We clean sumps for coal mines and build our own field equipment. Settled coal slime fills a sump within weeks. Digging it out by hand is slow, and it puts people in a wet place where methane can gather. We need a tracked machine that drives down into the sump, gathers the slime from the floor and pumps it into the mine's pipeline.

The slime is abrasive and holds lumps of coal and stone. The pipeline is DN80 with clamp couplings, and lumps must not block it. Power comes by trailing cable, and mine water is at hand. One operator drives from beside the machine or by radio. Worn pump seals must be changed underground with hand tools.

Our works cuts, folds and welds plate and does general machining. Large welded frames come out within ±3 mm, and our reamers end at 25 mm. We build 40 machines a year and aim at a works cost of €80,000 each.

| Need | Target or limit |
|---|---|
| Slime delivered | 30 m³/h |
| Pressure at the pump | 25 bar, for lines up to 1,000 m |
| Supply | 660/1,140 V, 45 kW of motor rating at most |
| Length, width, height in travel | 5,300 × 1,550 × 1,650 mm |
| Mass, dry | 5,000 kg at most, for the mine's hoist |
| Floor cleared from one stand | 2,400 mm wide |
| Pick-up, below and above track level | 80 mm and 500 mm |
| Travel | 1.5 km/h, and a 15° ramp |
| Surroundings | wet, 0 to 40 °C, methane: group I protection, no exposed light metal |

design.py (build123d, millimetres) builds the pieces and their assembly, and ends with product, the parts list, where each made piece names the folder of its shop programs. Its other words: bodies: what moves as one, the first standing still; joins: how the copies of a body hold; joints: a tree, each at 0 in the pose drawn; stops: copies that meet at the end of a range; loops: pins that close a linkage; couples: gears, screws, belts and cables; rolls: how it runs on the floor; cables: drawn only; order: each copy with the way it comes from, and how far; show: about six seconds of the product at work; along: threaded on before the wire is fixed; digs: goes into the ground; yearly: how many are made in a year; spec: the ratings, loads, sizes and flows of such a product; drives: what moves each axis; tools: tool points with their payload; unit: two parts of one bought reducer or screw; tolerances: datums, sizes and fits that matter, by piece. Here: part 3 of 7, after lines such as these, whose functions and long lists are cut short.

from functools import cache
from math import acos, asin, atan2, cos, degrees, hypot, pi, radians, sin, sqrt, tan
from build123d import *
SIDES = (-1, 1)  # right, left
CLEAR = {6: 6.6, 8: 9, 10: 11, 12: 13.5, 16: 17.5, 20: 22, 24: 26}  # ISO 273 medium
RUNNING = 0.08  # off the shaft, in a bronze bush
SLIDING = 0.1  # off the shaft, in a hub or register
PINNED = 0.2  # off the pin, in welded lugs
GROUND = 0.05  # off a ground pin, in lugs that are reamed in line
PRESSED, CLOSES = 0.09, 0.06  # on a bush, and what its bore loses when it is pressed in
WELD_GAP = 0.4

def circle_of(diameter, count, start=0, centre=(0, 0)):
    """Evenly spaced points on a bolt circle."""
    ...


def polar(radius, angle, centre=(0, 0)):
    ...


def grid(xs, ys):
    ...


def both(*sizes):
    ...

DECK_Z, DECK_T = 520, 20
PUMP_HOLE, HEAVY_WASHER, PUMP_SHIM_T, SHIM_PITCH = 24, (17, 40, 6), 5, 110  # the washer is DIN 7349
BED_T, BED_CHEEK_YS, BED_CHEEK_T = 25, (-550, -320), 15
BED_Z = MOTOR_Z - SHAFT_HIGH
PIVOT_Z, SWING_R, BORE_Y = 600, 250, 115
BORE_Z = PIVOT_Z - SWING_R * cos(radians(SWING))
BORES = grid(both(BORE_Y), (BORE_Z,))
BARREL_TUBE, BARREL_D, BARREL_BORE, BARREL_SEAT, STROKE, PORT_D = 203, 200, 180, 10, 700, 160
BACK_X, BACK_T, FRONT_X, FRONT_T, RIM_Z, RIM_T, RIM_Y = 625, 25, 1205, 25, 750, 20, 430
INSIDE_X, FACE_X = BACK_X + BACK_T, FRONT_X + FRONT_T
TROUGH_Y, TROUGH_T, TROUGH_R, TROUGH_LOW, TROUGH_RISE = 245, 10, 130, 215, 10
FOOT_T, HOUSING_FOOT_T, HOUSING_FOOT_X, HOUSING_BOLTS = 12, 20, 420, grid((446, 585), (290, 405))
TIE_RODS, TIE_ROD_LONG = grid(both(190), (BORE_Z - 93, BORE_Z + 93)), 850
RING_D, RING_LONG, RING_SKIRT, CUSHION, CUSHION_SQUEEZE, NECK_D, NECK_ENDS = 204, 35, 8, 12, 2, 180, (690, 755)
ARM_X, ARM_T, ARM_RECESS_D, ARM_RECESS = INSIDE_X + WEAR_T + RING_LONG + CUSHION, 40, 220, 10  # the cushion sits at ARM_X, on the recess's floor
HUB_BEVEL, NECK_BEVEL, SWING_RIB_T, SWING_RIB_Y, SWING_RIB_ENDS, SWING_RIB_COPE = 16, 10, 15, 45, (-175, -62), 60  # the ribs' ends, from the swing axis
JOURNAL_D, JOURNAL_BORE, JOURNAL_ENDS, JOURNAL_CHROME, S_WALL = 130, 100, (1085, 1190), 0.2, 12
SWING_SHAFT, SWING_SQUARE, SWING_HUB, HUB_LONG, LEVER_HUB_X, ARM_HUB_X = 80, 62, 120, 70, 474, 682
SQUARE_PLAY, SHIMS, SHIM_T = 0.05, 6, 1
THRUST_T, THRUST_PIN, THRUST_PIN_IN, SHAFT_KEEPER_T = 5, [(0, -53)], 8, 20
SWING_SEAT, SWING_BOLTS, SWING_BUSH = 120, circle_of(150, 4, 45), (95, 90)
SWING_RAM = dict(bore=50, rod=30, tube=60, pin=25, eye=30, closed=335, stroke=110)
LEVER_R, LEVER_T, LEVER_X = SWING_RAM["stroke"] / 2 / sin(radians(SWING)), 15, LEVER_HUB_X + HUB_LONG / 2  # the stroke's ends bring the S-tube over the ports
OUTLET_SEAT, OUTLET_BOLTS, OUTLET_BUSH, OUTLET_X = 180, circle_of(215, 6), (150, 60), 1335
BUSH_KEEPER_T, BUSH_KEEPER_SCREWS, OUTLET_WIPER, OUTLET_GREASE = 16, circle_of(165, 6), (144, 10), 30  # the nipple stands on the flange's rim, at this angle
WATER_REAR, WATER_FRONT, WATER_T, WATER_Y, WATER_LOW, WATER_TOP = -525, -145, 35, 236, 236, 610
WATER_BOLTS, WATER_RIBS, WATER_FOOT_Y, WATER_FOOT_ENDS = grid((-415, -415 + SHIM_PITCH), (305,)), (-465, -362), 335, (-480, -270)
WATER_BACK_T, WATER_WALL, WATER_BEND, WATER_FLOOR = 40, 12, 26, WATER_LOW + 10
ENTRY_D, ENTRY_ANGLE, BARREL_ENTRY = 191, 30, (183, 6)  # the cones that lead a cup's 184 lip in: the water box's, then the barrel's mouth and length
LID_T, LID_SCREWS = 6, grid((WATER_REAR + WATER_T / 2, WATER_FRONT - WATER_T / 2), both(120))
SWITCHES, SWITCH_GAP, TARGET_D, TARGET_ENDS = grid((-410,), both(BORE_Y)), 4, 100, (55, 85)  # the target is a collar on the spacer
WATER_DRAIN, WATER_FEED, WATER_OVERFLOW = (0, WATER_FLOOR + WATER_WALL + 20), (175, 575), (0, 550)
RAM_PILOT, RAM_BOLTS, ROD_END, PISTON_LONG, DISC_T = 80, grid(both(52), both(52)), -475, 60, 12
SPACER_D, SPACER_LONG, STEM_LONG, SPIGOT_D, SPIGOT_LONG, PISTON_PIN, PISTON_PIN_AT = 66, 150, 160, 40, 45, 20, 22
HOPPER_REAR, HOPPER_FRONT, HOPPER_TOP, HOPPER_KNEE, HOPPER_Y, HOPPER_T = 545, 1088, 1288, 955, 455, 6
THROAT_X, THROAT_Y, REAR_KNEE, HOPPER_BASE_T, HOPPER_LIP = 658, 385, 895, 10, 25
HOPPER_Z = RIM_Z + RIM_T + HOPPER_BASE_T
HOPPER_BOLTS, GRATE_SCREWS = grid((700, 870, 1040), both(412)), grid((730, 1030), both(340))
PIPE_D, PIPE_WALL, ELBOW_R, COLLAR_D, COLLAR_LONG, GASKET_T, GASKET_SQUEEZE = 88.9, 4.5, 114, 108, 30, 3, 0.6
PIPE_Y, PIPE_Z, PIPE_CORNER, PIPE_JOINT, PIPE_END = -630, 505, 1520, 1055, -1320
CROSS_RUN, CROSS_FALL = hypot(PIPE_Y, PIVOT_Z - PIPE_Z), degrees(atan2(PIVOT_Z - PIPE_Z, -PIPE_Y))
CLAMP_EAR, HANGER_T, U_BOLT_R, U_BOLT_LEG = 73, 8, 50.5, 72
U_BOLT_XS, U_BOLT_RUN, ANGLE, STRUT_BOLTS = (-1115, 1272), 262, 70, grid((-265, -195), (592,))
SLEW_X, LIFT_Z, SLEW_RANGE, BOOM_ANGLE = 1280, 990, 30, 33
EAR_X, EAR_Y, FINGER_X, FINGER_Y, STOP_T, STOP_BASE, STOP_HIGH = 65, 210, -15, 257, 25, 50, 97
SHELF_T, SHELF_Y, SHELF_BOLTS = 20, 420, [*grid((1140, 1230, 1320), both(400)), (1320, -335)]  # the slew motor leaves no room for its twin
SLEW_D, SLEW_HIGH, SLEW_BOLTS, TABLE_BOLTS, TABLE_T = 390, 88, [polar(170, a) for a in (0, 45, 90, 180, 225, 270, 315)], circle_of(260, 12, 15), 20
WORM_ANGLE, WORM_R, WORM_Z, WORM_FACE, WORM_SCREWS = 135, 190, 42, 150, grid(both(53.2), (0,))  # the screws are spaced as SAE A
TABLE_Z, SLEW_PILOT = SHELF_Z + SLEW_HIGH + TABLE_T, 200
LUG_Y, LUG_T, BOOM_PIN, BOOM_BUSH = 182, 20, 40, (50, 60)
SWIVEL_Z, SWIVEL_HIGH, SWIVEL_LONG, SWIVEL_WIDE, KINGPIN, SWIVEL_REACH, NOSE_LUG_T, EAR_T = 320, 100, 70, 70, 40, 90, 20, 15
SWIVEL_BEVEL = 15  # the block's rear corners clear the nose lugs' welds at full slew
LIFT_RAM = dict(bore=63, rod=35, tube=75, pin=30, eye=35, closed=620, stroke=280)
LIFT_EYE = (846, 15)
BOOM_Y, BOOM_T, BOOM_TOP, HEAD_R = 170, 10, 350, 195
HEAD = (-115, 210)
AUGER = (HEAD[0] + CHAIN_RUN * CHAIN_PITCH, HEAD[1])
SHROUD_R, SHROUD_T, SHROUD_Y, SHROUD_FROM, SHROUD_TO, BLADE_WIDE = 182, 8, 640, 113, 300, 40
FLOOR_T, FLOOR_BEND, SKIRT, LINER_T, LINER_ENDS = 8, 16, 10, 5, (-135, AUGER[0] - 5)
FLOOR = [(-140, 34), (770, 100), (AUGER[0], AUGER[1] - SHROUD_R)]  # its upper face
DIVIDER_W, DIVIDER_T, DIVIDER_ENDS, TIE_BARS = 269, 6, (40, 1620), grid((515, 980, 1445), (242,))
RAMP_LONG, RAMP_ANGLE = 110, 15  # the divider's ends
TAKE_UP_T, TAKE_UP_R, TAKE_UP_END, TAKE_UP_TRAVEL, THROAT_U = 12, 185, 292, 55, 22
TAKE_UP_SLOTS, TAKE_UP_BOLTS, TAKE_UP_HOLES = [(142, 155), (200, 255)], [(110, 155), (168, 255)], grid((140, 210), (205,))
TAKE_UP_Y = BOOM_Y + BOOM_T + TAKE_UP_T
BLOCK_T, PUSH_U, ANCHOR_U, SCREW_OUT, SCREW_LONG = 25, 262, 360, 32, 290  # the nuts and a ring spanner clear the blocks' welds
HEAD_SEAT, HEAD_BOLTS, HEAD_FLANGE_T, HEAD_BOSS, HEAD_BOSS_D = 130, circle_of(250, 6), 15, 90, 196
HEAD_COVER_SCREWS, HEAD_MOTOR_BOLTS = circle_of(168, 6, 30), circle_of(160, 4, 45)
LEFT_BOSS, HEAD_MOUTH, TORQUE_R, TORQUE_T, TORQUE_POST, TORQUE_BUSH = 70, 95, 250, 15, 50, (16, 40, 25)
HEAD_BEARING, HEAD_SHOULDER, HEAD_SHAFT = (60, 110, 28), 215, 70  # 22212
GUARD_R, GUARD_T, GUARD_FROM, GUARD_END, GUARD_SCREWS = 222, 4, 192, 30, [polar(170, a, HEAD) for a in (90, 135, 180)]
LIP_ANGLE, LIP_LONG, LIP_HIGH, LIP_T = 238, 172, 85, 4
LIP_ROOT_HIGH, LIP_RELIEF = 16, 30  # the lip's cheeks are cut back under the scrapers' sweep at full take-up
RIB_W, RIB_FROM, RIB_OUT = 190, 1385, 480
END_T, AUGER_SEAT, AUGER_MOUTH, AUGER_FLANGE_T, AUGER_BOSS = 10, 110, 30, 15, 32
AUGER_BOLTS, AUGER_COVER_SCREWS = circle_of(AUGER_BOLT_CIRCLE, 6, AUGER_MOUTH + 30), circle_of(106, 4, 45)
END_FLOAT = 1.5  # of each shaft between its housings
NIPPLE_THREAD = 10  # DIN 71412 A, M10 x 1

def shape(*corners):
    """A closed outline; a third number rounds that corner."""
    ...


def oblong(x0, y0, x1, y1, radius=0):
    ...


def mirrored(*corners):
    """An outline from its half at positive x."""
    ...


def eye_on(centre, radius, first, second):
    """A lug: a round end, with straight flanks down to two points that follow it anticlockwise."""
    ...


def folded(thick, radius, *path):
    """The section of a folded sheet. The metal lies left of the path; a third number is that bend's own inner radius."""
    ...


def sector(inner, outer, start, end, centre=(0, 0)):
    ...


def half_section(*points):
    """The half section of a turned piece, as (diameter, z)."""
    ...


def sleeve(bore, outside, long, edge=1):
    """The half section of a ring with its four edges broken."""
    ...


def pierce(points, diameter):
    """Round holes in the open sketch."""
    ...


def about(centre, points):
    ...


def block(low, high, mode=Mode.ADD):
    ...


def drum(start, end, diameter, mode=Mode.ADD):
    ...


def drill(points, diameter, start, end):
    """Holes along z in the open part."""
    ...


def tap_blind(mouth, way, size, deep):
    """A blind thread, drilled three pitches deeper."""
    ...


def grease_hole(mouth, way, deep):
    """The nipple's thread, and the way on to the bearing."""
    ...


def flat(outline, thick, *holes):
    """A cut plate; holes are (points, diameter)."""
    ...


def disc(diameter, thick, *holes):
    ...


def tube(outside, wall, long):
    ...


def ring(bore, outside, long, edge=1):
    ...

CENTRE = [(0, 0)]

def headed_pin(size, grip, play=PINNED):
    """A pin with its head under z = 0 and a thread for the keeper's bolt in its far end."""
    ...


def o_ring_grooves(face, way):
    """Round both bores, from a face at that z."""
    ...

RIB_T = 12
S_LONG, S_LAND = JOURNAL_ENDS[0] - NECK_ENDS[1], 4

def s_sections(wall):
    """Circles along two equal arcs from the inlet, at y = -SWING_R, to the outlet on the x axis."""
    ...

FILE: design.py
def s_ends():
    """Each end's face, looking out, with its bore."""
    return (Plane((0, -SWING_R, 0), z_dir=(-1, 0, 0)), PORT_D), (Plane((S_LONG, 0, 0), z_dir=(1, 0, 0)), JOURNAL_BORE)


@cache
def make_s_tube():
    with BuildPart() as casting:
        loft(s_sections(S_WALL))
        for end, bore in s_ends():  # bevelled for the welds
            revolve(end * half_section((bore + 2 * S_LAND, 0), (bore + 40, -5), (bore + 40, 1), (bore + 2 * S_LAND, 1)), Axis(end.origin, end.z_dir), mode=Mode.SUBTRACT)
        loft(s_sections(0), mode=Mode.SUBTRACT)
    return casting.part


@cache
def make_outlet_journal():
    """It is ground once the S-tube is welded, and hard chrome then brings it to size."""
    return ring(JOURNAL_BORE, JOURNAL_D - RUNNING - 2 * JOURNAL_CHROME, JOURNAL_ENDS[1] - JOURNAL_ENDS[0], 2)


ARM_PILOTS = [*grid(both(22), (-90,)), *grid(both(78), (-160,))]  # it is screwed down by these to be bored


def swing_arm_blank():
    with BuildPart() as arm:
        with BuildSketch():
            with Locations((0, -SWING_R)):
                Circle(RING_D / 2 + 4)
            add(eye_on((0, 0), SWING_HUB / 2 + 20, (-95, 30 - SWING_R), (95, 30 - SWING_R)))
            pierce(CENTRE, SWING_HUB + WELD_GAP)
            pierce([(0, -SWING_R)], NECK_D + WELD_GAP)
            pierce(ARM_PILOTS, 6.5)
        extrude(amount=ARM_T)
    return arm.part


@cache
def make_swing_arm():
    """Each stroke bends it, so its bores are bevelled for the welds: the hub's from both faces, to be welded right through, the neck's from the front."""
    with BuildPart() as arm:
        add(swing_arm_blank())
        drill([(0, -SWING_R)], ARM_RECESS_D, 0, ARM_RECESS)
        *_, hub_rims, neck_rims = arm.edges().filter_by(lambda edge: edge.is_closed).group_by(SortBy.RADIUS)
        chamfer(hub_rims, HUB_BEVEL)
        chamfer(neck_rims.sort_by(Axis.Z)[-1], NECK_BEVEL)
    return arm.part


@cache
def make_swing_rib():
    """A pair carries the slime's push from the S-tube's back to the hub. The square edge makes a weld groove with the tube's flank;
    the cope clears the neck's seams, and drains the pocket between the ribs."""
    rear, (low, top) = ARM_X - ARM_RECESS + ARM_T - NECK_ENDS[1], SWING_RIB_ENDS  # it is drawn from the S-tube's inlet, as the tube is
    with BuildPart() as body:
        loft(s_sections(S_WALL + WELD_GAP / 2))
    flank = Pos(Z=-SWING_RIB_Y) * section(body.part, Plane.XY.offset(SWING_RIB_Y))
    with BuildPart() as rib:
        with BuildSketch():
            add(shape((rear, top), (rear, low), (S_LONG / 4, low), (S_LONG / 2, top)))
            add(flank, mode=Mode.SUBTRACT)
            pierce([(rear, low)], SWING_RIB_COPE)
        extrude(amount=SWING_RIB_T)
    return rib.part


@cache
def make_swing_hub():
    """It is bored after welding, on the S-tube in line with the journal, and then broached."""
    with BuildPart() as hub:
        revolve(sleeve(SWING_SQUARE - 1, SWING_HUB, HUB_LONG), Axis.Z)
        with BuildSketch():
            RectangleRounded(SWING_SQUARE, SWING_SQUARE, 4)
        extrude(amount=HUB_LONG, mode=Mode.SUBTRACT)
    return hub.part


SWING_SHAFT_X = LEVER_HUB_X + SHIMS * SHIM_T
SWING_SHAFT_LONG = ARM_HUB_X + HUB_LONG - SWING_SHAFT_X


def swing_shaft_blank():
    d, long = SWING_SHAFT - RUNNING, SWING_SHAFT_LONG
    with BuildPart() as shaft:
        revolve(half_section((0, 0), (d - 3, 0), (d, 1.5), (d, long - 1.5), (d - 3, long), (0, long)), Axis.Z)
        tap_blind((0, 0, 0), (0, 0, 1), 20, 38)
        tap_blind((0, 0, long), (0, 0, -1), 20, 38)
    return shaft.part


@cache
def make_swing_shaft():
    """A square at each end drives the hubs. At 25 bar the front one takes 3.2 kN m of bending, 86 MPa, and 2 kN m of torque, 40 MPa."""
    with BuildPart() as shaft:
        add(swing_shaft_blank())
        with BuildSketch(Plane.XY, Plane.XY.offset(SWING_SHAFT_LONG - HUB_LONG)):
            Circle(SWING_SHAFT)
            Rectangle(SWING_SQUARE - SQUARE_PLAY, SWING_SQUARE - SQUARE_PLAY, mode=Mode.SUBTRACT)
        extrude(amount=HUB_LONG, mode=Mode.SUBTRACT)
    return shaft.part


@cache
def make_shaft_keeper():
    return disc(SWING_HUB - 16, SHAFT_KEEPER_T, (CENTRE, CLEAR[20]))


@cache
def make_valve_shim():
    """A pack lies between the shaft's rear end and its keeper. Each one taken out draws the S-tube toward the wear plate, to set the cushion's squeeze and take up wear."""
    return disc(SWING_SQUARE - 0.5, SHIM_T, (CENTRE, 20.5))


@cache
def make_thrust_washer():
    """It takes the slime's push on the S-tube, 47 kN at 25 bar."""
    return disc(SWING_HUB - 2, THRUST_T, (CENTRE, SWING_SHAFT + 1), (THRUST_PIN, 4))


@cache
def make_thrust_pin():  # without its slot
    return tube(4, 0.8, 12)


@cache
def make_swing_lever():
    with BuildPart() as lever:
        with BuildSketch():
            Circle(SWING_HUB / 2 + 16)
            add(eye_on((0, LEVER_R), 28, (-60, 20), (60, 20)))
            pierce(CENTRE, SWING_HUB + WELD_GAP)
            pierce([(0, LEVER_R)], SWING_RAM["pin"])
        extrude(amount=LEVER_T)
    return lever.part


SWING_BEARING_OUT, SWING_BEARING_IN, SWING_FLANGE_T, SWING_SEAL = BACK_X - LEVER_HUB_X - HUB_LONG - THRUST_T, BACK_T + 1, 15, 10
SWING_BODY, SWING_FLANGE, SWING_GREASE = 118, 178, 45


@cache
def make_swing_bearing():
    seat, out, inside = SWING_SEAT - SLIDING, SWING_BEARING_OUT, -SWING_BEARING_IN
    with BuildPart() as housing:
        revolve(half_section((SWING_BUSH[0], inside + 1), (SWING_BUSH[0] + 2, inside), (seat - 2, inside), (seat, inside + 1), (seat, 0), (SWING_FLANGE, 0), (SWING_FLANGE, SWING_FLANGE_T),
                             (SWING_BODY, SWING_FLANGE_T), (SWING_BODY, out - 1), (SWING_BODY - 2, out), (SWING_BUSH[0] + 2, out), (SWING_BUSH[0], out - 1)), Axis.Z)
        drill(SWING_BOLTS, CLEAR[12], 0, SWING_FLANGE_T)
        drill(THRUST_PIN, 4, out - THRUST_PIN_IN - 2, out)
        drum((0, SWING_BODY / 2, SWING_GREASE), (0, 0, SWING_GREASE), NIPPLE_THREAD, Mode.SUBTRACT)
    return housing.part


@cache
def make_swing_bush():
    """It is pressed in with its grease hole under the nipple."""
    z = SWING_GREASE - SWING_BEARING_OUT + SWING_BUSH[1]
    with BuildPart() as bush:
        revolve(sleeve(SWING_SHAFT + CLOSES, SWING_BUSH[0] + PRESSED, SWING_BUSH[1]), Axis.Z)
        drum((0, SWING_BUSH[0], z), (0, 0, z), 6, Mode.SUBTRACT)
    return bush.part


OUTLET_NECK, OUTLET_FLANGE_D, OUTLET_FLANGE_T, OUTLET_SEAL = 150, 245, 20, 12
OUTLET_FLOOR, OUTLET_STEP = JOURNAL_ENDS[1] + 6, JOURNAL_ENDS[1] - 9  # the journal may stand 6 forward or 9 back
OUTLET_FROM = OUTLET_STEP - OUTLET_SEAL - OUTLET_BUSH[1]
GREASE_WAY_R, GREASE_AT = 83, OUTLET_FROM + OUTLET_BUSH[1] / 2 - FACE_X  # down the wall from the flange, and across to the bush's groove
GREASE_WAYS = [(7, Vector(*polar(GREASE_WAY_R, OUTLET_GREASE), 0), Vector(0, 0, -1), 2 - GREASE_AT),  # size, mouth, way, depth
               (5.5, Vector(*polar(OUTLET_BUSH[0] / 2, OUTLET_GREASE), GREASE_AT), Vector(*polar(sin(radians(70)), OUTLET_GREASE), cos(radians(70))), 8.5)]
PIPE_BORE = PIPE_D - 2 * PIPE_WALL


def outlet_bearing_blank():
    seat, start, step, floor, end = OUTLET_SEAT - SLIDING, *[x - FACE_X for x in (OUTLET_FROM, OUTLET_STEP, OUTLET_FLOOR, OUTLET_X - COLLAR_LONG)]
    with BuildPart() as housing:
        revolve(half_section((OUTLET_BUSH[0], start + 1), (OUTLET_BUSH[0] + 2, start), (seat - 2, start), (seat, start + 1), (seat, 0), (OUTLET_NECK, 0),
                             (OUTLET_NECK, OUTLET_FLANGE_T + 5), (140, 50), (PIPE_D, 62), (PIPE_D, end), (PIPE_BORE, end), (PIPE_BORE, 15), (JOURNAL_BORE, floor),
                             (JOURNAL_D + 4, floor), (JOURNAL_D + 4, step), (OUTLET_BUSH[0], step)), Axis.Z)
    return housing.part


@cache
def make_outlet_bearing():
    with BuildPart() as housing:
        add(outlet_bearing_blank())
        for x, y in BUSH_KEEPER_SCREWS:
            tap_blind((x, y, OUTLET_FROM - FACE_X), (0, 0, 1), 6, 12)
        for d, mouth, way, deep in GREASE_WAYS:
            drum(mouth - way * 3, mouth + way * deep, d, Mode.SUBTRACT)
    return housing.part


def outlet_flange_blank():
    return disc(OUTLET_FLANGE_D, OUTLET_FLANGE_T, (CENTRE, OUTLET_NECK + WELD_GAP), (OUTLET_BOLTS, CLEAR[12]))


@cache
def make_outlet_flange():
    """Grease goes in at the rim and passes under the neck's weld; a rod in the way lines it up with the bearing for welding."""
    inward = (*polar(-1, OUTLET_GREASE), 0)
    with BuildPart() as flange:
        add(outlet_flange_blank())
        drill([polar(GREASE_WAY_R, OUTLET_GREASE)], GREASE_WAYS[0][0], 0, OUTLET_FLANGE_T / 2)
        grease_hole((*polar(OUTLET_FLANGE_D / 2, OUTLET_GREASE), OUTLET_FLANGE_T / 2), inward, OUTLET_FLANGE_D / 2 - GREASE_WAY_R)
        for d, way in ((NIPPLE_THREAD - 1, inward), (GREASE_WAYS[0][0], (0, 0, 1))):  # the drills' points
            with Locations(Plane((*polar(GREASE_WAY_R, OUTLET_GREASE), OUTLET_FLANGE_T / 2), z_dir=way)):
                Cone(d / 2, 0, 0.3 * d, align=(Align.CENTER, Align.CENTER, Align.MIN), mode=Mode.SUBTRACT)
    return flange.part


@cache
def make_bush_keeper():
    """It holds the outlet's bush and seal in against the slime's pressure, and carries the wiper that keeps the hopper's grit out."""
    (seat, deep), outside, high = OUTLET_WIPER, OUTLET_SEAT - 1, BUSH_KEEPER_T
    with BuildPart() as keeper:
        revolve(half_section((JOURNAL_D + 2, 0), (outside, 0), (outside, high), (seat + 2, high), (seat, high - 1), (seat, high - deep), (JOURNAL_D + 2, high - deep)), Axis.Z)
        drill(BUSH_KEEPER_SCREWS, CLEAR[6], 0, high)
    return keeper.part


@cache
def make_outlet_bush():
    """Grease runs round its groove, through to the journal and out under the wiper."""
    outside, long = OUTLET_BUSH
    with BuildPart() as bush:
        revolve(sleeve(JOURNAL_D + CLOSES, outside + PRESSED, long), Axis.Z)
        revolve(half_section((outside - 4, long / 2 - 8), (outside + 1, long / 2 - 8), (outside + 1, long / 2 + 8), (outside - 4, long / 2 + 8)), Axis.Z, mode=Mode.SUBTRACT)
        for x, y in circle_of(outside + 2, 4, 45):
            drum((0, 0, long / 2), (x, y, long / 2), 6, Mode.SUBTRACT)
    return bush.part


def fork_grip(ram, cheek):
    return ram["eye"] + 1 + 2 * cheek


@cache
def make_swing_pin():
    """Hardened and ground. Its keeper clamps it in the lugs, and the cylinder's greased bearing turns on it."""
    return headed_pin(SWING_RAM["pin"], fork_grip(SWING_RAM, LEVER_T), GROUND)


# Delivery cylinders, water box and pistons

BARREL_FROM = WATER_FRONT - BARREL_SEAT


BARREL_LONG, BARREL_SPIGOT = BACK_X + BARREL_SEAT - BARREL_FROM, BARREL_SEAT + 5


@cache
def make_delivery_cylinder():
    """Honed tube with 0.25 of hard chrome in its bore; each end has an entry cone, and a spigot turned true to the bore."""
    half = [(BARREL_BORE, BARREL_ENTRY[1]), (BARREL_ENTRY[0], 0), (BARREL_D - 1, 0), (BARREL_D, 0.5), (BARREL_D, BARREL_SPIGOT), (BARREL_TUBE, BARREL_SPIGOT)]
    with BuildPart() as barrel:
        revolve(half_section(*half, *[(d, BARREL_LONG - z) for d, z in reversed(half)]), Axis.Z)
    return barrel.part


def water_box_end():
    return mirrored((WATER_Y, WATER_LOW, 20), (WATER_Y, WATER_TOP))


def lid_threads():
    for y in both(LID_SCREWS[-1][1]):
        tap_blind((y, WATER_TOP, WATER_T / 2), (0, -1, 0), 8, 14)


ENTRY_BORE = BARREL_BORE + 1
ENTRY_DEEP = (ENTRY_D - ENTRY_BORE) / 2 / tan(radians(ENTRY_ANGLE))


def water_box_front_blank():
    return flat(water_box_end(), WATER_T, (BORES, ENTRY_BORE), (TIE_RODS, CLEAR[20]))


@cache
def make_water_box_front():
    with BuildPart() as plate:
        add(water_box_front_blank())
        with Locations(*BORES):
            Cone(ENTRY_D / 2, ENTRY_BORE / 2, ENTRY_DEEP, align=(Align.CENTER, Align.CENTER, Align.MIN), mode=Mode.SUBTRACT)
        drill(BORES, BARREL_D + 0.1, WATER_T - BARREL_SEAT, WATER_T)
        o_ring_grooves(WATER_T - BARREL_SEAT, -1)
        lid_threads()
    return plate.part


RAM_HOLES = [point for bore in BORES for point in about(bore, RAM_BOLTS)]


@cache
def make_water_box_back():
    """It is thick, so that the oil cylinders' pull doesn't bend the wall at its seam."""
    with BuildPart() as plate:
        add(flat(water_box_end(), WATER_BACK_T, (BORES, RAM_PILOT), (RAM_HOLES, 16), ([WATER_DRAIN, WATER_FEED, WATER_OVERFLOW], 20)))
        lid_threads()
    return plate.part


WATER_SIDE = WATER_Y - 4

@cache
def make_water_box_wall():
    """It carries each 64 kN stroke from the oil cylinders to the tie rods, with a range of 42 MPa at the rear seam and about 26 at the front one;
    a seam that is welded right through bears 58 for good. So its ends are bevelled, and have a fillet inside; the bevel isn't drawn"""
    with BuildPart() as wall:
        extrude(folded(WATER_WALL, WATER_BEND, (-WATER_SIDE, WATER_TOP), (-WATER_SIDE, WATER_FLOOR), (WATER_SIDE, WATER_FLOOR), (WATER_SIDE, WATER_TOP)), WATER_FRONT - WATER_REAR - WATER_T - WATER_BACK_T)
    return wall.part


@cache
def make_water_box_foot():
    rear, front = WATER_FOOT_ENDS
    return flat(shape((rear, WATER_SIDE), (front, WATER_SIDE), (front, WATER_FOOT_Y, 10), (rear, WATER_FOOT_Y, 10)), FOOT_T, (WATER_BOLTS, PUMP_HOLE))


@cache
def make_water_box_rib():
    z = DECK_Z + PUMP_SHIM_T + FOOT_T
    return flat(shape((WATER_SIDE, z), (WATER_FOOT_Y - 8, z), (WATER_FOOT_Y - 8, z + 14), (WATER_SIDE + 20, WATER_TOP - 6), (WATER_SIDE, WATER_TOP - 6)), RIB_T)


@cache
def make_water_box_lid():
    return flat(oblong(WATER_REAR, -WATER_Y, WATER_FRONT, WATER_Y, 8), LID_T, (LID_SCREWS, CLEAR[8]), (SWITCHES, 18))


@cache
def make_stroke_switch():
    with BuildPart() as switch:
        drum((0, 0, BORE_Z + TARGET_D / 2 + SWITCH_GAP - WATER_TOP - LID_T), (0, 0, 35), 18)
        with BuildSketch():
            RegularPolygon(12, 6, major_radius=False)
        extrude(amount=6)
    return switch.part


RAM_FLANGE_T, RAM_LONG = 25, 850


@cache
def make_drive_cylinder():
    """80/50 x 700 with a front flange at z = 0; the rod comes out along +z."""
    with BuildPart() as barrel:
        extrude(oblong(-72, -72, 72, 72, 14), -RAM_FLANGE_T)
        drum((0, 0, -RAM_LONG), (0, 0, 0), 95)
        drum((0, 0, 0), (0, 0, WATER_T), RAM_PILOT - 0.1)
        for z in (-RAM_LONG + 40, -110):
            drum((0, 0, z), (0, 62, z), 36)
        drill(CENTRE, 80, 25 - RAM_LONG, -60)
        drill(CENTRE, 50.1, -60, WATER_T)
        drill(RAM_BOLTS, CLEAR[16], -RAM_FLANGE_T, 0)
    return barrel.part


def pin_hole(z):
    drum((-SPACER_D, 0, z), (SPACER_D, 0, z), PISTON_PIN, Mode.SUBTRACT)


@cache
def make_drive_rod():
    tail = WATER_REAR - RAM_LONG + 30 - ROD_END
    with BuildPart() as rod:
        drum((0, 0, tail), (0, 0, 0), 50)
        drum((0, 0, tail), (0, 0, tail + 55), 79.9)
        drum((0, 0, 0), (0, 0, SPIGOT_LONG), SPIGOT_D - PINNED)
        pin_hole(PISTON_PIN_AT)
    return rod.part


SOCKET = [(0, SPIGOT_LONG + 1), (SPIGOT_D, SPIGOT_LONG + 1), (SPIGOT_D, 0), (SPACER_D - 2, 0), (SPACER_D, 1)]


def spacer_blank():
    spigot, end = SPIGOT_D - PINNED, SPACER_LONG + SPIGOT_LONG
    collar = [(SPACER_D, TARGET_ENDS[0]), *grid((TARGET_D,), TARGET_ENDS), (SPACER_D, TARGET_ENDS[1])]
    with BuildPart() as spacer:
        revolve(half_section(*SOCKET, *collar, (SPACER_D, SPACER_LONG), (spigot, SPACER_LONG), (spigot, end - 2), (spigot - 4, end), (0, end)), Axis.Z)
    return spacer.part


@cache
def make_piston_spacer():
    """To change a cup, the rod pushes the piston on by 90 and goes home, and the spacer lifts out; the stem's pin hole is then 33 inside the water box.
    Pinned to the stem, the rod draws the piston right into the box, where it slides off the spigot with 5 to spare.
    Its collar works the stroke switch, which stands clear of the pins however the rod turns."""
    with BuildPart() as spacer:
        add(spacer_blank())
        pin_hole(PISTON_PIN_AT)
        pin_hole(SPACER_LONG + PISTON_PIN_AT)
    return spacer.part


@cache
def make_piston_stem():
    with BuildPart() as stem:
        revolve(half_section(*SOCKET, (SPACER_D, STEM_LONG), (0, STEM_LONG)), Axis.Z)
        pin_hole(PISTON_PIN_AT)
        tap_blind((0, 0, STEM_LONG), (0, 0, -1), 20, 32)
    return stem.part


@cache
def make_piston_pin():
    return headed_pin(PISTON_PIN, SPACER_D)


CUP_SEAT, CUP_LONG = 140, 45


@cache
def make_piston_core():
    with BuildPart() as core:
        revolve(half_section((CLEAR[20], 0), (174, 0), (176, 1), (176, PISTON_LONG - CUP_LONG), (CUP_SEAT, PISTON_LONG - CUP_LONG), (CUP_SEAT, PISTON_LONG - 2),
                             (CUP_SEAT - 4, PISTON_LONG), (CLEAR[20], PISTON_LONG)), Axis.Z)
    return core.part


@cache
def make_piston_cup():
    """Its lip is drawn free."""
    with BuildPart() as cup:
        revolve(half_section((CUP_SEAT, 0), (BARREL_BORE, 0), (BARREL_BORE, 12), (BARREL_BORE - 5, 16), (BARREL_BORE - 5, 28), (BARREL_BORE + 4, CUP_LONG), (CUP_SEAT, CUP_LONG)), Axis.Z)
    return cup.part


@cache
def make_piston_disc():
    return disc(168, DISC_T, (CENTRE, CLEAR[20]))


# Hopper

FLARE = atan2(HOPPER_Y - THROAT_Y, HOPPER_KNEE - HOPPER_Z)
BACK_LEAN = atan2(THROAT_X - HOPPER_REAR, REAR_KNEE - HOPPER_Z)
SLOPE_FROM, SLOPE_TO = (HOPPER_REAR + HOPPER_LIP, HOPPER_TOP), (HOPPER_FRONT, HOPPER_KNEE + 14)


@cache
def make_right_hopper_side():
    rear = HOPPER_REAR - 4
    lower = Plane((0, -THROAT_Y, HOPPER_Z), x_dir=(1, 0, 0), z_dir=(0, -cos(FLARE), -sin(FLARE)))
    with BuildPart() as wall:
        extrude(Plane.YZ.offset(rear) * folded(HOPPER_T, 6, (-HOPPER_Y, HOPPER_TOP), (-HOPPER_Y, HOPPER_KNEE), (-THROAT_Y, HOPPER_Z)), HOPPER_FRONT - rear)
        extrude(Plane.XZ * shape(SLOPE_FROM, SLOPE_TO, (HOPPER_FRONT, HOPPER_TOP)), HOPPER_Y + 1, mode=Mode.SUBTRACT)
        extrude(lower * shape((rear, 0), (THROAT_X - 4, 0), (rear, (REAR_KNEE - HOPPER_Z) / cos(FLARE))), 10, both=True, mode=Mode.SUBTRACT)
    return wall.part


@cache
def make_left_hopper_side():
    with BuildPart() as wall:
        mirror(make_right_hopper_side(), Plane.XZ)
    return wall.part


@cache
def make_hopper_back():
    def inside(z):
        return THROAT_Y + (z - HOPPER_Z) * tan(FLARE) - HOPPER_T / cos(FLARE)
    wide, knee, slope = HOPPER_Y - HOPPER_T, inside(REAR_KNEE - 4), hypot(THROAT_X - HOPPER_REAR, REAR_KNEE - HOPPER_Z) - 5
    lower = Plane((THROAT_X, 0, HOPPER_Z), x_dir=(0, 1, 0), z_dir=(cos(BACK_LEAN), 0, sin(BACK_LEAN)))
    section = Plane.XZ * folded(HOPPER_T, 6, (HOPPER_REAR, HOPPER_TOP), (HOPPER_REAR, REAR_KNEE), (THROAT_X, HOPPER_Z))
    with BuildPart() as wall:
        extrude(section, knee, both=True)
        extrude(Plane.YZ.offset(HOPPER_REAR) * mirrored((knee, REAR_KNEE + 6), (wide, HOPPER_KNEE + 6), (wide, HOPPER_TOP)), HOPPER_T)
        for side in SIDES:
            extrude(lower * shape((side * inside(HOPPER_Z), 0), (side * knee, 0), (side * knee, slope)), 10, both=True, mode=Mode.SUBTRACT)
    return wall.part


@cache
def make_hopper_back_rim():
    return flat(oblong(HOPPER_REAR - 4, -HOPPER_Y - 5, SLOPE_FROM[0], HOPPER_Y + 5), HOPPER_T)


@cache
def make_hopper_side_rim():
    return flat(oblong(3, -HOPPER_LIP / 2, hypot(SLOPE_TO[0] - SLOPE_FROM[0], SLOPE_TO[1] - SLOPE_FROM[1]), HOPPER_LIP / 2), HOPPER_T)


GRATE_REAR, GRATE_Y = THROAT_X + 14, THROAT_Y - 22
GRATE_T, GRATE_BEND, GRATE_SLOT, GRATE_BAR, GRATE_ROWS, GRATE_SLOPE = 6, 10, (26, 68), 10, 11, 30
GRATE_X, GRATE_LONG = (GRATE_REAR + HOPPER_FRONT) / 2, HOPPER_FRONT - GRATE_REAR - 2 * GRATE_T
BASKET_Y, RIDGE_Z = TROUGH_Y - 12, PIVOT_Z + 108  # the ridge's underside clears the swing arm
EAVES_Y = BASKET_Y - GRATE_T - GRATE_T * sin(radians(GRATE_SLOPE))
EAVES_Z = RIDGE_Z - EAVES_Y * tan(radians(GRATE_SLOPE))
BASKET_LOW, BASKET_TOP = round(EAVES_Z) - 8, RIM_Z + RIM_T


@cache
def make_hopper_base():
    half = [(HOPPER_FRONT, GRATE_Y + 2), (HOPPER_FRONT, RIM_Y), (BACK_X + 5, RIM_Y, 10)]
    return flat(shape((GRATE_REAR - 2, GRATE_Y + 2), *half, *[(x, -y, *r) for x, y, *r in reversed(half)], (GRATE_REAR - 2, -GRATE_Y - 2)), HOPPER_BASE_T, (HOPPER_BOLTS, 10))


def grate_slots(face, count):
    """They are a third of the pipe's bore wide, and their diagonal passes the pipe."""
    with BuildSketch(face) as slots:
        with GridLocations(*[size + GRATE_BAR for size in GRATE_SLOT], GRATE_ROWS, count):
            RectangleRounded(*GRATE_SLOT, 5)
    return slots.sketch


@cache
def make_grate():
    """The floor of a basket that hangs in the valve housing, 75 to 205 under the hopper's open front. Lumps slide off its ridge, and are raked out."""
    slope = radians(GRATE_SLOPE)
    with BuildPart() as grate:
        extrude(Plane.YZ * folded(GRATE_T, GRATE_BEND, (-EAVES_Y, EAVES_Z), (0, RIDGE_Z), (EAVES_Y, EAVES_Z)), GRATE_LONG / 2, both=True)
        for side in SIDES:
            face = Plane((0, side * EAVES_Y / 2, (RIDGE_Z + EAVES_Z) / 2), x_dir=(1, 0, 0), z_dir=(0, side * sin(slope), cos(slope)))
            extrude(grate_slots(face, 3), GRATE_T + 1, both=True, mode=Mode.SUBTRACT)
    return grate.part


@cache
def make_grate_side():
    with BuildPart() as side:
        extrude(Plane.YZ * folded(GRATE_T, GRATE_BEND, (BASKET_Y, BASKET_LOW), (BASKET_Y, BASKET_TOP), (GRATE_Y, BASKET_TOP)), GRATE_LONG / 2, both=True)
        extrude(grate_slots(Plane((0, BASKET_Y, (BASKET_LOW + BASKET_TOP) / 2 + 5), x_dir=(1, 0, 0), z_dir=(0, 1, 0)), 2), GRATE_T + 1, both=True, mode=Mode.SUBTRACT)
        drill([(x - GRATE_X, y) for x, y in GRATE_SCREWS if y > 0], CLEAR[10], BASKET_TOP, BASKET_TOP + GRATE_T)
    return side.part


@cache
def make_grate_end():
    return flat(mirrored((20, RIDGE_Z - 12), (BASKET_Y, BASKET_LOW, 5), (BASKET_Y, BASKET_TOP + GRATE_T, 5)), GRATE_T)


# Discharge pipe

ELBOW_LEG = ELBOW_R + COLLAR_LONG
STUB_LONG = PIPE_CORNER - ELBOW_LEG - OUTLET_X - GASKET_T
CROSS_LONG = CROSS_RUN - 2 * ELBOW_LEG - GASKET_T
SIDE_JOINT = PIPE_CORNER - ELBOW_LEG - GASKET_T / 2
SHORT_LONG = SIDE_JOINT - PIPE_JOINT - GASKET_T - 2 * COLLAR_LONG
LONG_LONG = PIPE_JOINT - GASKET_T / 2 - PIPE_END - 2 * COLLAR_LONG


@cache
def make_pipe_collar():
    """The weld-on end for a DN80 clamp coupling."""
    with BuildPart() as collar:
        revolve(half_section((PIPE_BORE, -COLLAR_LONG), (PIPE_D, -COLLAR_LONG), (PIPE_D, -12), (COLLAR_D, -9), (COLLAR_D, 0), (PIPE_BORE, 0)), Axis.Z)
    return collar.part


@cache
def make_pipe_elbow():
    with BuildPart() as elbow:
        with BuildSketch(Plane.XZ):
            with Locations((ELBOW_R, 0)):
                Circle(PIPE_D / 2)
                Circle(PIPE_BORE / 2, mode=Mode.SUBTRACT)
        revolve(axis=Axis.Z, revolution_arc=90)
    return elbow.part


@cache
def make_outlet_stub():
    return tube(PIPE_D, PIPE_WALL, STUB_LONG)


@cache
def make_cross_pipe():
    return tube(PIPE_D, PIPE_WALL, CROSS_LONG)


@cache
def make_short_pipe():
    return tube(PIPE_D, PIPE_WALL, SHORT_LONG)


@cache
def make_long_pipe():
    return tube(PIPE_D, PIPE_WALL, LONG_LONG)


@cache
def make_pipe_gasket():
    return disc(COLLAR_D + 2, GASKET_T + GASKET_SQUEEZE, (CENTRE, PIPE_BORE))


CLAMP_EAR_T = 16


@cache
def make_pipe_clamp_half():
    """It lies at +y; its ear at +x is drilled, the other tapped."""
    face = GASKET_T / 2
    half = [(PIPE_D + 4, face + 12 - 12 / (COLLAR_D - PIPE_D)), (COLLAR_D, face + 9), (COLLAR_D + 2, face + 8)]
    with BuildPart() as clamp:
        revolve(half_section((PIPE_D + 4, 20), *half, *[(d, -z) for d, z in reversed(half)], (PIPE_D + 4, -20), (114, -20), (124, -10), (124, 10), (114, 20)), Axis.Z, 180)
        for side in SIDES:
            block((side * (CLAMP_EAR - 2) - 13, 0, -12), (side * (CLAMP_EAR - 2) + 13, CLAMP_EAR_T, 12))
            drum((side * CLAMP_EAR, 0, 0), (side * CLAMP_EAR, CLAMP_EAR_T, 0), CLEAR[10] if side > 0 else 10, Mode.SUBTRACT)
        block((-100, 0, -20), (100, 1, 20), Mode.SUBTRACT)
    return clamp.part


@cache
def make_u_bolt():
    with BuildPart() as bolt:
        with BuildLine():
            Line((-U_BOLT_R, U_BOLT_LEG), (-U_BOLT_R, 0))
            CenterArc((0, 0), U_BOLT_R, 180, 180)
            Line((U_BOLT_R, 0), (U_BOLT_R, U_BOLT_LEG))
        with BuildSketch(Plane((-U_BOLT_R, U_BOLT_LEG, 0), z_dir=(0, 1, 0))):
            Circle(6)
        sweep()
    return bolt.part


HANGER_Z = PIPE_Z + PIPE_D / 2


@cache
def make_pipe_hanger():
    """Drawn from the side, about the rear U-bolt."""
    with BuildPart() as hanger:
        extrude(folded(HANGER_T, 10, (-25, HANGER_Z), (55, HANGER_Z), (55, BED_Z - BED_T)), 68, both=True)
        for z in both(U_BOLT_R):
            drum((0, HANGER_Z, z), (0, HANGER_Z + HANGER_T, z), CLEAR[12], Mode.SUBTRACT)
    return hanger.part


def angle_bar(long):
    with BuildPart() as bar:
        extrude(shape((0, 0), (ANGLE, 0), (ANGLE, HANGER_T), (HANGER_T, HANGER_T), (HANGER_T, ANGLE), (0, ANGLE)), long)
    return bar.part


SIDE_STRUT_FROM, STRUT_END, STRUT_HOLE = -165, 92, U_BOLT_XS[1] - FACE_X


@cache
def make_side_strut():
    with BuildPart() as strut:
        add(angle_bar(SIDE_STRUT_FROM - PIPE_Y + 72))
        for z in both(U_BOLT_R):
            drum((STRUT_HOLE, 0, SIDE_STRUT_FROM - PIPE_Y + z), (STRUT_HOLE, HANGER_T, SIDE_STRUT_FROM - PIPE_Y + z), CLEAR[12], Mode.SUBTRACT)
        for y, z in STRUT_BOLTS:
            drum((0, z - HANGER_Z, SIDE_STRUT_FROM - y), (HANGER_T, z - HANGER_Z, SIDE_STRUT_FROM - y), CLEAR[12], Mode.SUBTRACT)
    return strut.part


@cache
def make_cross_strut():
    """Its end is mitred, for the lift cylinder to pass at full slew."""
    with BuildPart() as strut:
        add(angle_bar(PIPE_CORNER - FACE_X + STRUT_END))
        extrude(Plane.XZ * shape((0, 0), (ANGLE, 0), (ANGLE, ANGLE * tan(radians(SLEW_RANGE)))), ANGLE, both=True, mode=Mode.SUBTRACT)
        for z in both(U_BOLT_R):
            drum((STRUT_HOLE, 0, STRUT_END + z), (STRUT_HOLE, HANGER_T, STRUT_END + z), CLEAR[12], Mode.SUBTRACT)
    return strut.part


# Turntable and lift, about the slew axis

@cache
def make_shelf():
    rear = HOPPER_FRONT + 2 - SLEW_X
    with BuildPart() as shelf:
        with BuildSketch():
            add(shape((rear, -SHELF_Y), (70, -SHELF_Y, 25), (206, -215, 260), (206, 215, 260), (70, SHELF_Y, 25), (rear, SHELF_Y)))
            pierce(SLEW_BOLTS, CLEAR[16])
            pierce(about((-SLEW_X, 0), SHELF_BOLTS), CLEAR[16])
        extrude(amount=SHELF_T)
    return shelf.part


WORM = Location((*polar(WORM_R, WORM_ANGLE), WORM_Z), (0, 0, WORM_ANGLE - 90)) * Location(Plane.YZ)  # z along the worm


@cache
def make_slew_housing():
    with BuildPart() as housing:
        revolve(half_section((200, 0), (SLEW_D, 0), (SLEW_D, SLEW_HIGH - 12), (SLEW_D - 8, SLEW_HIGH - 8), (200, SLEW_HIGH - 8)), Axis.Z)
        with Locations(WORM):
            drum((0, 0, -95), (0, 0, WORM_FACE), 72)
            block((-64, -34, WORM_FACE - 16), (64, 34, WORM_FACE))
            drill(CENTRE, 25.1, -70, WORM_FACE)
            drill(CENTRE, 59, -45.1, 45.1)
            drill(WORM_SCREWS, 10, WORM_FACE - 16, WORM_FACE)
        drill(CENTRE, 300.1, 29, SLEW_HIGH)
        drill(CENTRE, 320.1, 34.9, 60.1)
        drill(SLEW_BOLTS, 16, 0, 24)
    return housing.part


@cache
def make_slew_ring():
    with BuildPart() as wheel:
        revolve(half_section((0, 30), (300, 30), (300, 35), (320, 35), (320, 60), (300, 60), (300, SLEW_HIGH - 7), (SLEW_D - 10, SLEW_HIGH - 7), (SLEW_D - 10, SLEW_HIGH),
                             (SLEW_PILOT - 0.02, SLEW_HIGH), (SLEW_PILOT - 0.02, SLEW_HIGH + 12), (0, SLEW_HIGH + 12)), Axis.Z)
        drill(TABLE_BOLTS, 12, SLEW_HIGH - 24, SLEW_HIGH)
    return wheel.part


SLEW_PORT_FACE = 46


@cache
def make_slew_motor():
    with BuildPart() as motor:
        extrude(oblong(-64, -34, 64, 34, 14), 12)
        drum((0, 0, 12), (0, 0, 50), 66)
        drum((0, 0, 50), (0, 0, 145), 81)
        block((0, -18, 100), (SLEW_PORT_FACE, 28, 140))
        drill(WORM_SCREWS, CLEAR[10], 0, 12)
        drill(CENTRE, 25.1, 0, 60)
        drill(CENTRE, 50.1, 59.9, 90.1)
    return motor.part


@cache
def make_slew_worm():
    """The worm and the motor's rotor, about the motor's face."""
    with BuildPart() as worm:
        drum((0, 0, -WORM_FACE - 68), (0, 0, 60), 25)
        drum((0, 0, -WORM_FACE - 45), (0, 0, 45 - WORM_FACE), 58)
        drum((0, 0, 60), (0, 0, 90), 50)
    return worm.part


@cache
def make_turntable():
    with BuildPart() as table:
        with BuildSketch():
            Circle(SLEW_D / 2)
            add(shape((-EAR_X, -EAR_Y, 15), (EAR_X, -EAR_Y, 15), (EAR_X, EAR_Y + 2), (FINGER_X + 50, EAR_Y + 2, 8), (FINGER_X + 40, FINGER_Y, 8),
                      (FINGER_X, FINGER_Y), (FINGER_X, EAR_Y, 8), (-EAR_X, EAR_Y, 15)))
            pierce(CENTRE, SLEW_PILOT)
            pierce(TABLE_BOLTS, CLEAR[12])
        extrude(amount=TABLE_T)
    return table.part


@cache
def make_slew_stop():
    """Its upright face, at x = 0, meets the turntable."""
    return flat(shape((0, 0), (STOP_BASE, 0), (STOP_BASE, 12), (8, STOP_HIGH), (0, STOP_HIGH)), STOP_T)


@cache
def make_boom_lug():
    return flat(eye_on((0, 0), 40, (-54, TABLE_Z - LIFT_Z), (54, TABLE_Z - LIFT_Z)), LUG_T, (CENTRE, BOOM_PIN))


@cache
def make_boom_pin():
    return headed_pin(BOOM_PIN, 2 * (LUG_Y + LUG_T))


@cache
def make_swivel_block():
    with BuildPart() as swivel:
        add(flat(oblong(-SWIVEL_LONG / 2, -SWIVEL_WIDE / 2, SWIVEL_LONG / 2, SWIVEL_WIDE / 2), SWIVEL_HIGH, (CENTRE, KINGPIN)))
        chamfer(swivel.edges().filter_by(Axis.Z).group_by(Axis.X)[0], SWIVEL_BEVEL)
        grease_hole((0, -SWIVEL_WIDE / 2, SWIVEL_HIGH / 2), (0, 1, 0), SWIVEL_WIDE / 2)
    return swivel.part


@cache
def make_swivel_ear():
    root = SWIVEL_LONG / 2 - SWIVEL_REACH
    return flat(eye_on((0, 0), 34, (root, 44), (root, -44)), EAR_T, (CENTRE, LIFT_RAM["pin"]))


KINGPIN_GRIP = SWIVEL_HIGH + 1 + 2 * NOSE_LUG_T


@cache
def make_kingpin():
    return headed_pin(KINGPIN, KINGPIN_GRIP)


@cache
def make_lift_pin():
    return headed_pin(LIFT_RAM["pin"], fork_grip(LIFT_RAM, EAR_T))


# Boom, drawn from the side as u and w

def floor_at(u, below=0):
    """A point on the floor's upper face, or so far below it."""
    a, b = FLOOR[:2] if u < FLOOR[1][0] else FLOOR[1:]
    slope = (b[1] - a[1]) / (b[0] - a[0])
    return u, a[1] + slope * (u - a[0]) - below * hypot(1, slope)


@cache
def make_boom_side():
    under = FLOOR_T + SKIRT
    with BuildPart() as side:
        with BuildSketch():
            add(shape(floor_at(HEAD[0], under), (*floor_at(FLOOR[1][0], under), 400), floor_at(AUGER[0], under), (AUGER[0], BOOM_TOP), (HEAD[0], BOOM_TOP)))
            with Locations(HEAD):
                Circle(HEAD_R)
            add(eye_on((0, 0), 50, (85, 60), (-95, 50)))
            with Locations((HEAD[0] + (THROAT_U - TAKE_UP_TRAVEL) / 2, HEAD[1])):  # the head housing's spigot slides here
                SlotCenterToCenter(THROAT_U + TAKE_UP_TRAVEL, HEAD_SEAT + 0.6, mode=Mode.SUBTRACT)
            add(oblong(HEAD[0] + THROAT_U - 42, HEAD[1], HEAD[0] + THROAT_U + 42, 450), mode=Mode.SUBTRACT)  # the head shaft drops in here
            add(oblong(HEAD[0], BOOM_TOP, 200, 450), mode=Mode.SUBTRACT)
            pierce([AUGER], 2 * SHROUD_R)
            pierce(CENTRE, BOOM_BUSH[0] + 20 + WELD_GAP)
            pierce(TIE_BARS, CLEAR[16])
            pierce(TAKE_UP_BOLTS, 10)
        extrude(amount=BOOM_T)
    return side.part


@cache
def make_boom_floor():
    with BuildPart() as floor:
        extrude(folded(FLOOR_T, FLOOR_BEND, *reversed(FLOOR)), BOOM_Y, both=True)
    return floor.part


@cache
def make_floor_liner():
    """One plate, folded over the floor's crest, so that the scrapers meet no joint."""
    with BuildPart() as liner:
        extrude(folded(LINER_T, FLOOR_BEND + FLOOR_T, floor_at(LINER_ENDS[0]), FLOOR[1], floor_at(LINER_ENDS[1])), BOOM_Y - 2, both=True)
        for u, y in grid(range(LINER_ENDS[0] + 70, LINER_ENDS[1], 250), (-140, 0, 140)):  # holes for plug welds
            at = Vector(*floor_at(u), y)
            up = Vector(0, 0, 1).cross(Vector(*floor_at(u + 1), y) - at).normalized()
            drum(at - up, at + up * (LINER_T + 1), 20, Mode.SUBTRACT)
    return liner.part


@cache
def make_boom_divider():
    """Both ends are turned down by 29, so that the scrapers of a slack run, 12 low at most, ride up onto it either way."""
    (start, end), under, drop = DIVIDER_ENDS, DIVIDER_W - DIVIDER_T, RAMP_LONG * tan(radians(RAMP_ANGLE))
    with BuildPart() as divider:
        extrude(folded(DIVIDER_T, FLOOR_BEND, (start, under - drop), (start + RAMP_LONG, under), (end - RAMP_LONG, under), (end, under - drop)), BOOM_Y, both=True)
    return divider.part


@cache
def make_tie_bar():
    with BuildPart() as bar:
        drum((0, 0, 0), (0, 0, 2 * BOOM_Y), 30)
        tap_blind((0, 0, 0), (0, 0, 1), 16, 28)
        tap_blind((0, 0, 2 * BOOM_Y), (0, 0, -1), 16, 28)
    return bar.part


TIE_BOSS = (42, 8, 16)  # outside, wall, height


@cache
def make_tie_boss():
    """It shields a tie bar's screw head."""
    return tube(*TIE_BOSS)


@cache
def make_pivot_tube():
    (seat, deep), long = BOOM_BUSH, 2 * LUG_Y - 1
    half = [(seat - 5, deep + 2), (seat, deep + 2), (seat, 1), (seat + 2, 0), (seat + 20, 0)]
    with BuildPart() as turned:
        revolve(half_section(*half, *[(d, long - z) for d, z in reversed(half)]), Axis.Z)
        drum((0, 0, long / 2), (seat, 0, long / 2), NIPPLE_THREAD, Mode.SUBTRACT)
    return turned.part


@cache
def make_boom_bush():
    return ring(BOOM_PIN + CLOSES, BOOM_BUSH[0] + PRESSED, BOOM_BUSH[1], 0.8)


SADDLE_FROM, SADDLE_LONG = 785, 140


@cache
def make_lift_saddle():
    return flat(oblong(0, -BOOM_Y, SADDLE_LONG, BOOM_Y), SKIRT)


@cache
def make_lift_lug():
    under = FLOOR_T + SKIRT
    return flat(eye_on(LIFT_EYE, 36, floor_at(SADDLE_FROM + SADDLE_LONG - 12, under), floor_at(SADDLE_FROM + 10, under)), EAR_T, ([LIFT_EYE], LIFT_RAM["pin"]))


@cache
def make_discharge_lip():
    with BuildPart() as lip:
        extrude(Plane.YZ * folded(LIP_T, 4, (-BOOM_Y, LIP_HIGH), (-BOOM_Y, 0), (BOOM_Y, 0), (BOOM_Y, LIP_HIGH)), LIP_LONG)
        extrude(Plane.XZ * shape((12, LIP_HIGH), (LIP_LONG, 24), (LIP_LONG, LIP_HIGH)), BOOM_Y, both=True, mode=Mode.SUBTRACT)
        extrude(Plane.XZ * shape((0, LIP_ROOT_HIGH), (LIP_RELIEF, LIP_HIGH), (0, LIP_HIGH)), BOOM_Y, both=True, mode=Mode.SUBTRACT)
    return lip.part


@cache
def make_shroud():
    with BuildPart() as shroud:
        extrude(sector(SHROUD_R, SHROUD_R + SHROUD_T, SHROUD_FROM, SHROUD_TO), SHROUD_Y - BOOM_Y - BOOM_T)
    return shroud.part


@cache
def make_centre_pan():
    with BuildPart() as pan:
        extrude(sector(SHROUD_R, SHROUD_R + SHROUD_T, 270, SHROUD_TO), BOOM_Y + BOOM_T, both=True)
    return pan.part


BLADE_LAND = 2


@cache
def make_lip_blade():
    with BuildPart() as blade:
        extrude(Plane.XZ * shape((0, 0), (BLADE_WIDE, 0), (BLADE_WIDE, BLADE_LAND), (BLADE_WIDE - SHROUD_T + BLADE_LAND, SHROUD_T), (0, SHROUD_T)), SHROUD_Y, both=True)
    return blade.part


@cache
def make_shroud_end():
    with BuildPart() as plate:
        with BuildSketch():
            add(sector(60, SHROUD_R + SHROUD_T + 2, SHROUD_FROM, SHROUD_TO + 12))
            Circle(100)
            pierce(CENTRE, AUGER_SEAT + WELD_GAP)
            Rectangle(120, 62, AUGER_MOUTH, (Align.MIN, Align.CENTER), Mode.SUBTRACT)  # the auger drops in here
            pierce(AUGER_BOLTS, 12)
        extrude(amount=END_T)
    return plate.part


@cache
def make_shroud_rib():
    u, y = AUGER[0] - sqrt((SHROUD_R + SHROUD_T) ** 2 - (AUGER[1] - RIB_W - SHROUD_T) ** 2), BOOM_Y + BOOM_T
    return flat(shape((RIB_FROM, y), (u, y), (u, RIB_OUT), (u - 12, RIB_OUT), (RIB_FROM, y + 12)), SHROUD_T)


@cache
def make_take_up_plate():
    with BuildPart() as plate:
        with BuildSketch():
            with Locations(HEAD):
                Circle(TAKE_UP_R)
            add(oblong(HEAD[0], HEAD[1] - 85, TAKE_UP_END, HEAD[1] + 78, 15))
            with Locations(*TAKE_UP_SLOTS):
                SlotOverall(135, CLEAR[10], mode=Mode.SUBTRACT)
            pierce([HEAD], HEAD_SEAT + WELD_GAP)
            pierce(about(HEAD, HEAD_BOLTS), 10)
            pierce(GUARD_SCREWS, 8)
            pierce(TAKE_UP_HOLES, 16)
        extrude(amount=TAKE_UP_T)
    return plate.part


def screw_block(hole):
    return flat(mirrored((30, 0), (30, SCREW_OUT + 24, 14)), BLOCK_T, ([(0, SCREW_OUT)], hole))


@cache
def make_push_block():
    return screw_block(20)


@cache
def make_anchor_block():
    return screw_block(CLEAR[20])


@cache
def make_anchor_pad():
    return flat(oblong(ANCHOR_U - 25, HEAD[1] - 58, ANCHOR_U + BLOCK_T + 25, HEAD[1] + 58, 8), TAKE_UP_T)


def head_housing(play, boss):
    """From the take-up plate's face outward. Its spigot reaches through the boom's side."""
    seat, floor, end = HEAD_BEARING[1], HEAD_SHOULDER + HEAD_BEARING[2] + play - TAKE_UP_Y, 1 - TAKE_UP_T - BOOM_T
    with BuildPart() as housing:
        revolve(half_section((seat, end + 1), (seat + 2, end), (HEAD_SEAT - 2, end), (HEAD_SEAT, end + 1), (HEAD_SEAT, 0), (HEAD_BOSS_D, 0),
                             (HEAD_BOSS_D, boss - 1), (HEAD_BOSS_D - 2, boss), (HEAD_MOUTH + 2, boss), (HEAD_MOUTH, boss - 1), (HEAD_MOUTH, floor), (seat, floor)), Axis.Z)
    return housing.part


@cache
def make_head_flange():
    return disc(290, HEAD_FLANGE_T, (CENTRE, HEAD_BOSS_D + WELD_GAP), (HEAD_BOLTS, CLEAR[10]))


@cache
def make_right_head_housing():
    with BuildPart() as housing:
        add(head_housing(0, HEAD_BOSS))
        for x, y in HEAD_COVER_SCREWS:
            tap_blind((x, y, HEAD_BOSS), (0, 0, -1), 8, 14)
    return housing.part


HEAD_GREASE = HEAD_SHOULDER + HEAD_BEARING[2] / 2 - TAKE_UP_Y  # over the bearing's grease groove


@cache
def make_left_head_housing():
    with BuildPart() as housing:
        add(head_housing(END_FLOAT, LEFT_BOSS))
        grease_hole((0, HEAD_BOSS_D / 2, HEAD_GREASE), (0, -1, 0), HEAD_BOSS_D / 2 - 45)
    return housing.part


MOTOR_PILOT, TORQUE_EYE = 125, [(-TORQUE_R, 0)]
TORQUE_POST_LONG = HEAD_BOSS - (TORQUE_T + TORQUE_BUSH[2]) / 2


@cache
def make_torque_arm():
    """The conveyor's motor hangs on the head shaft and follows it when the two take-ups differ; this arm keeps it from turning."""
    with BuildPart() as arm:
        with BuildSketch():
            Circle(102)
            add(eye_on(TORQUE_EYE[0], 36, (0, -80), (0, 80)))
            pierce(CENTRE, MOTOR_PILOT)
            pierce(HEAD_MOTOR_BOLTS, 12)
            pierce(TORQUE_EYE, TORQUE_BUSH[1])
        extrude(amount=TORQUE_T)
    return arm.part


@cache
def make_torque_post():
    with BuildPart() as post:
        drum((0, 0, 0), (0, 0, TORQUE_POST_LONG), TORQUE_POST)
        tap_blind((0, 0, TORQUE_POST_LONG), (0, 0, -1), 16, 28)
    return post.part


@cache
def make_torque_bush():
    """Two steel sleeves with rubber bonded between them, drawn as one."""
    bolt, outside, long = TORQUE_BUSH
    half = [(bolt + 0.3, 0), (bolt + 10, 0), (bolt + 10, 3), (outside - 1, 3), (outside + PRESSED, 4)]
    with BuildPart() as bush:
        revolve(half_section(*half, *[(d, long - z) for d, z in reversed(half)]), Axis.Z)
    return bush.part


HEAD_COVER_T, AUGER_COVER_T = 8, 6
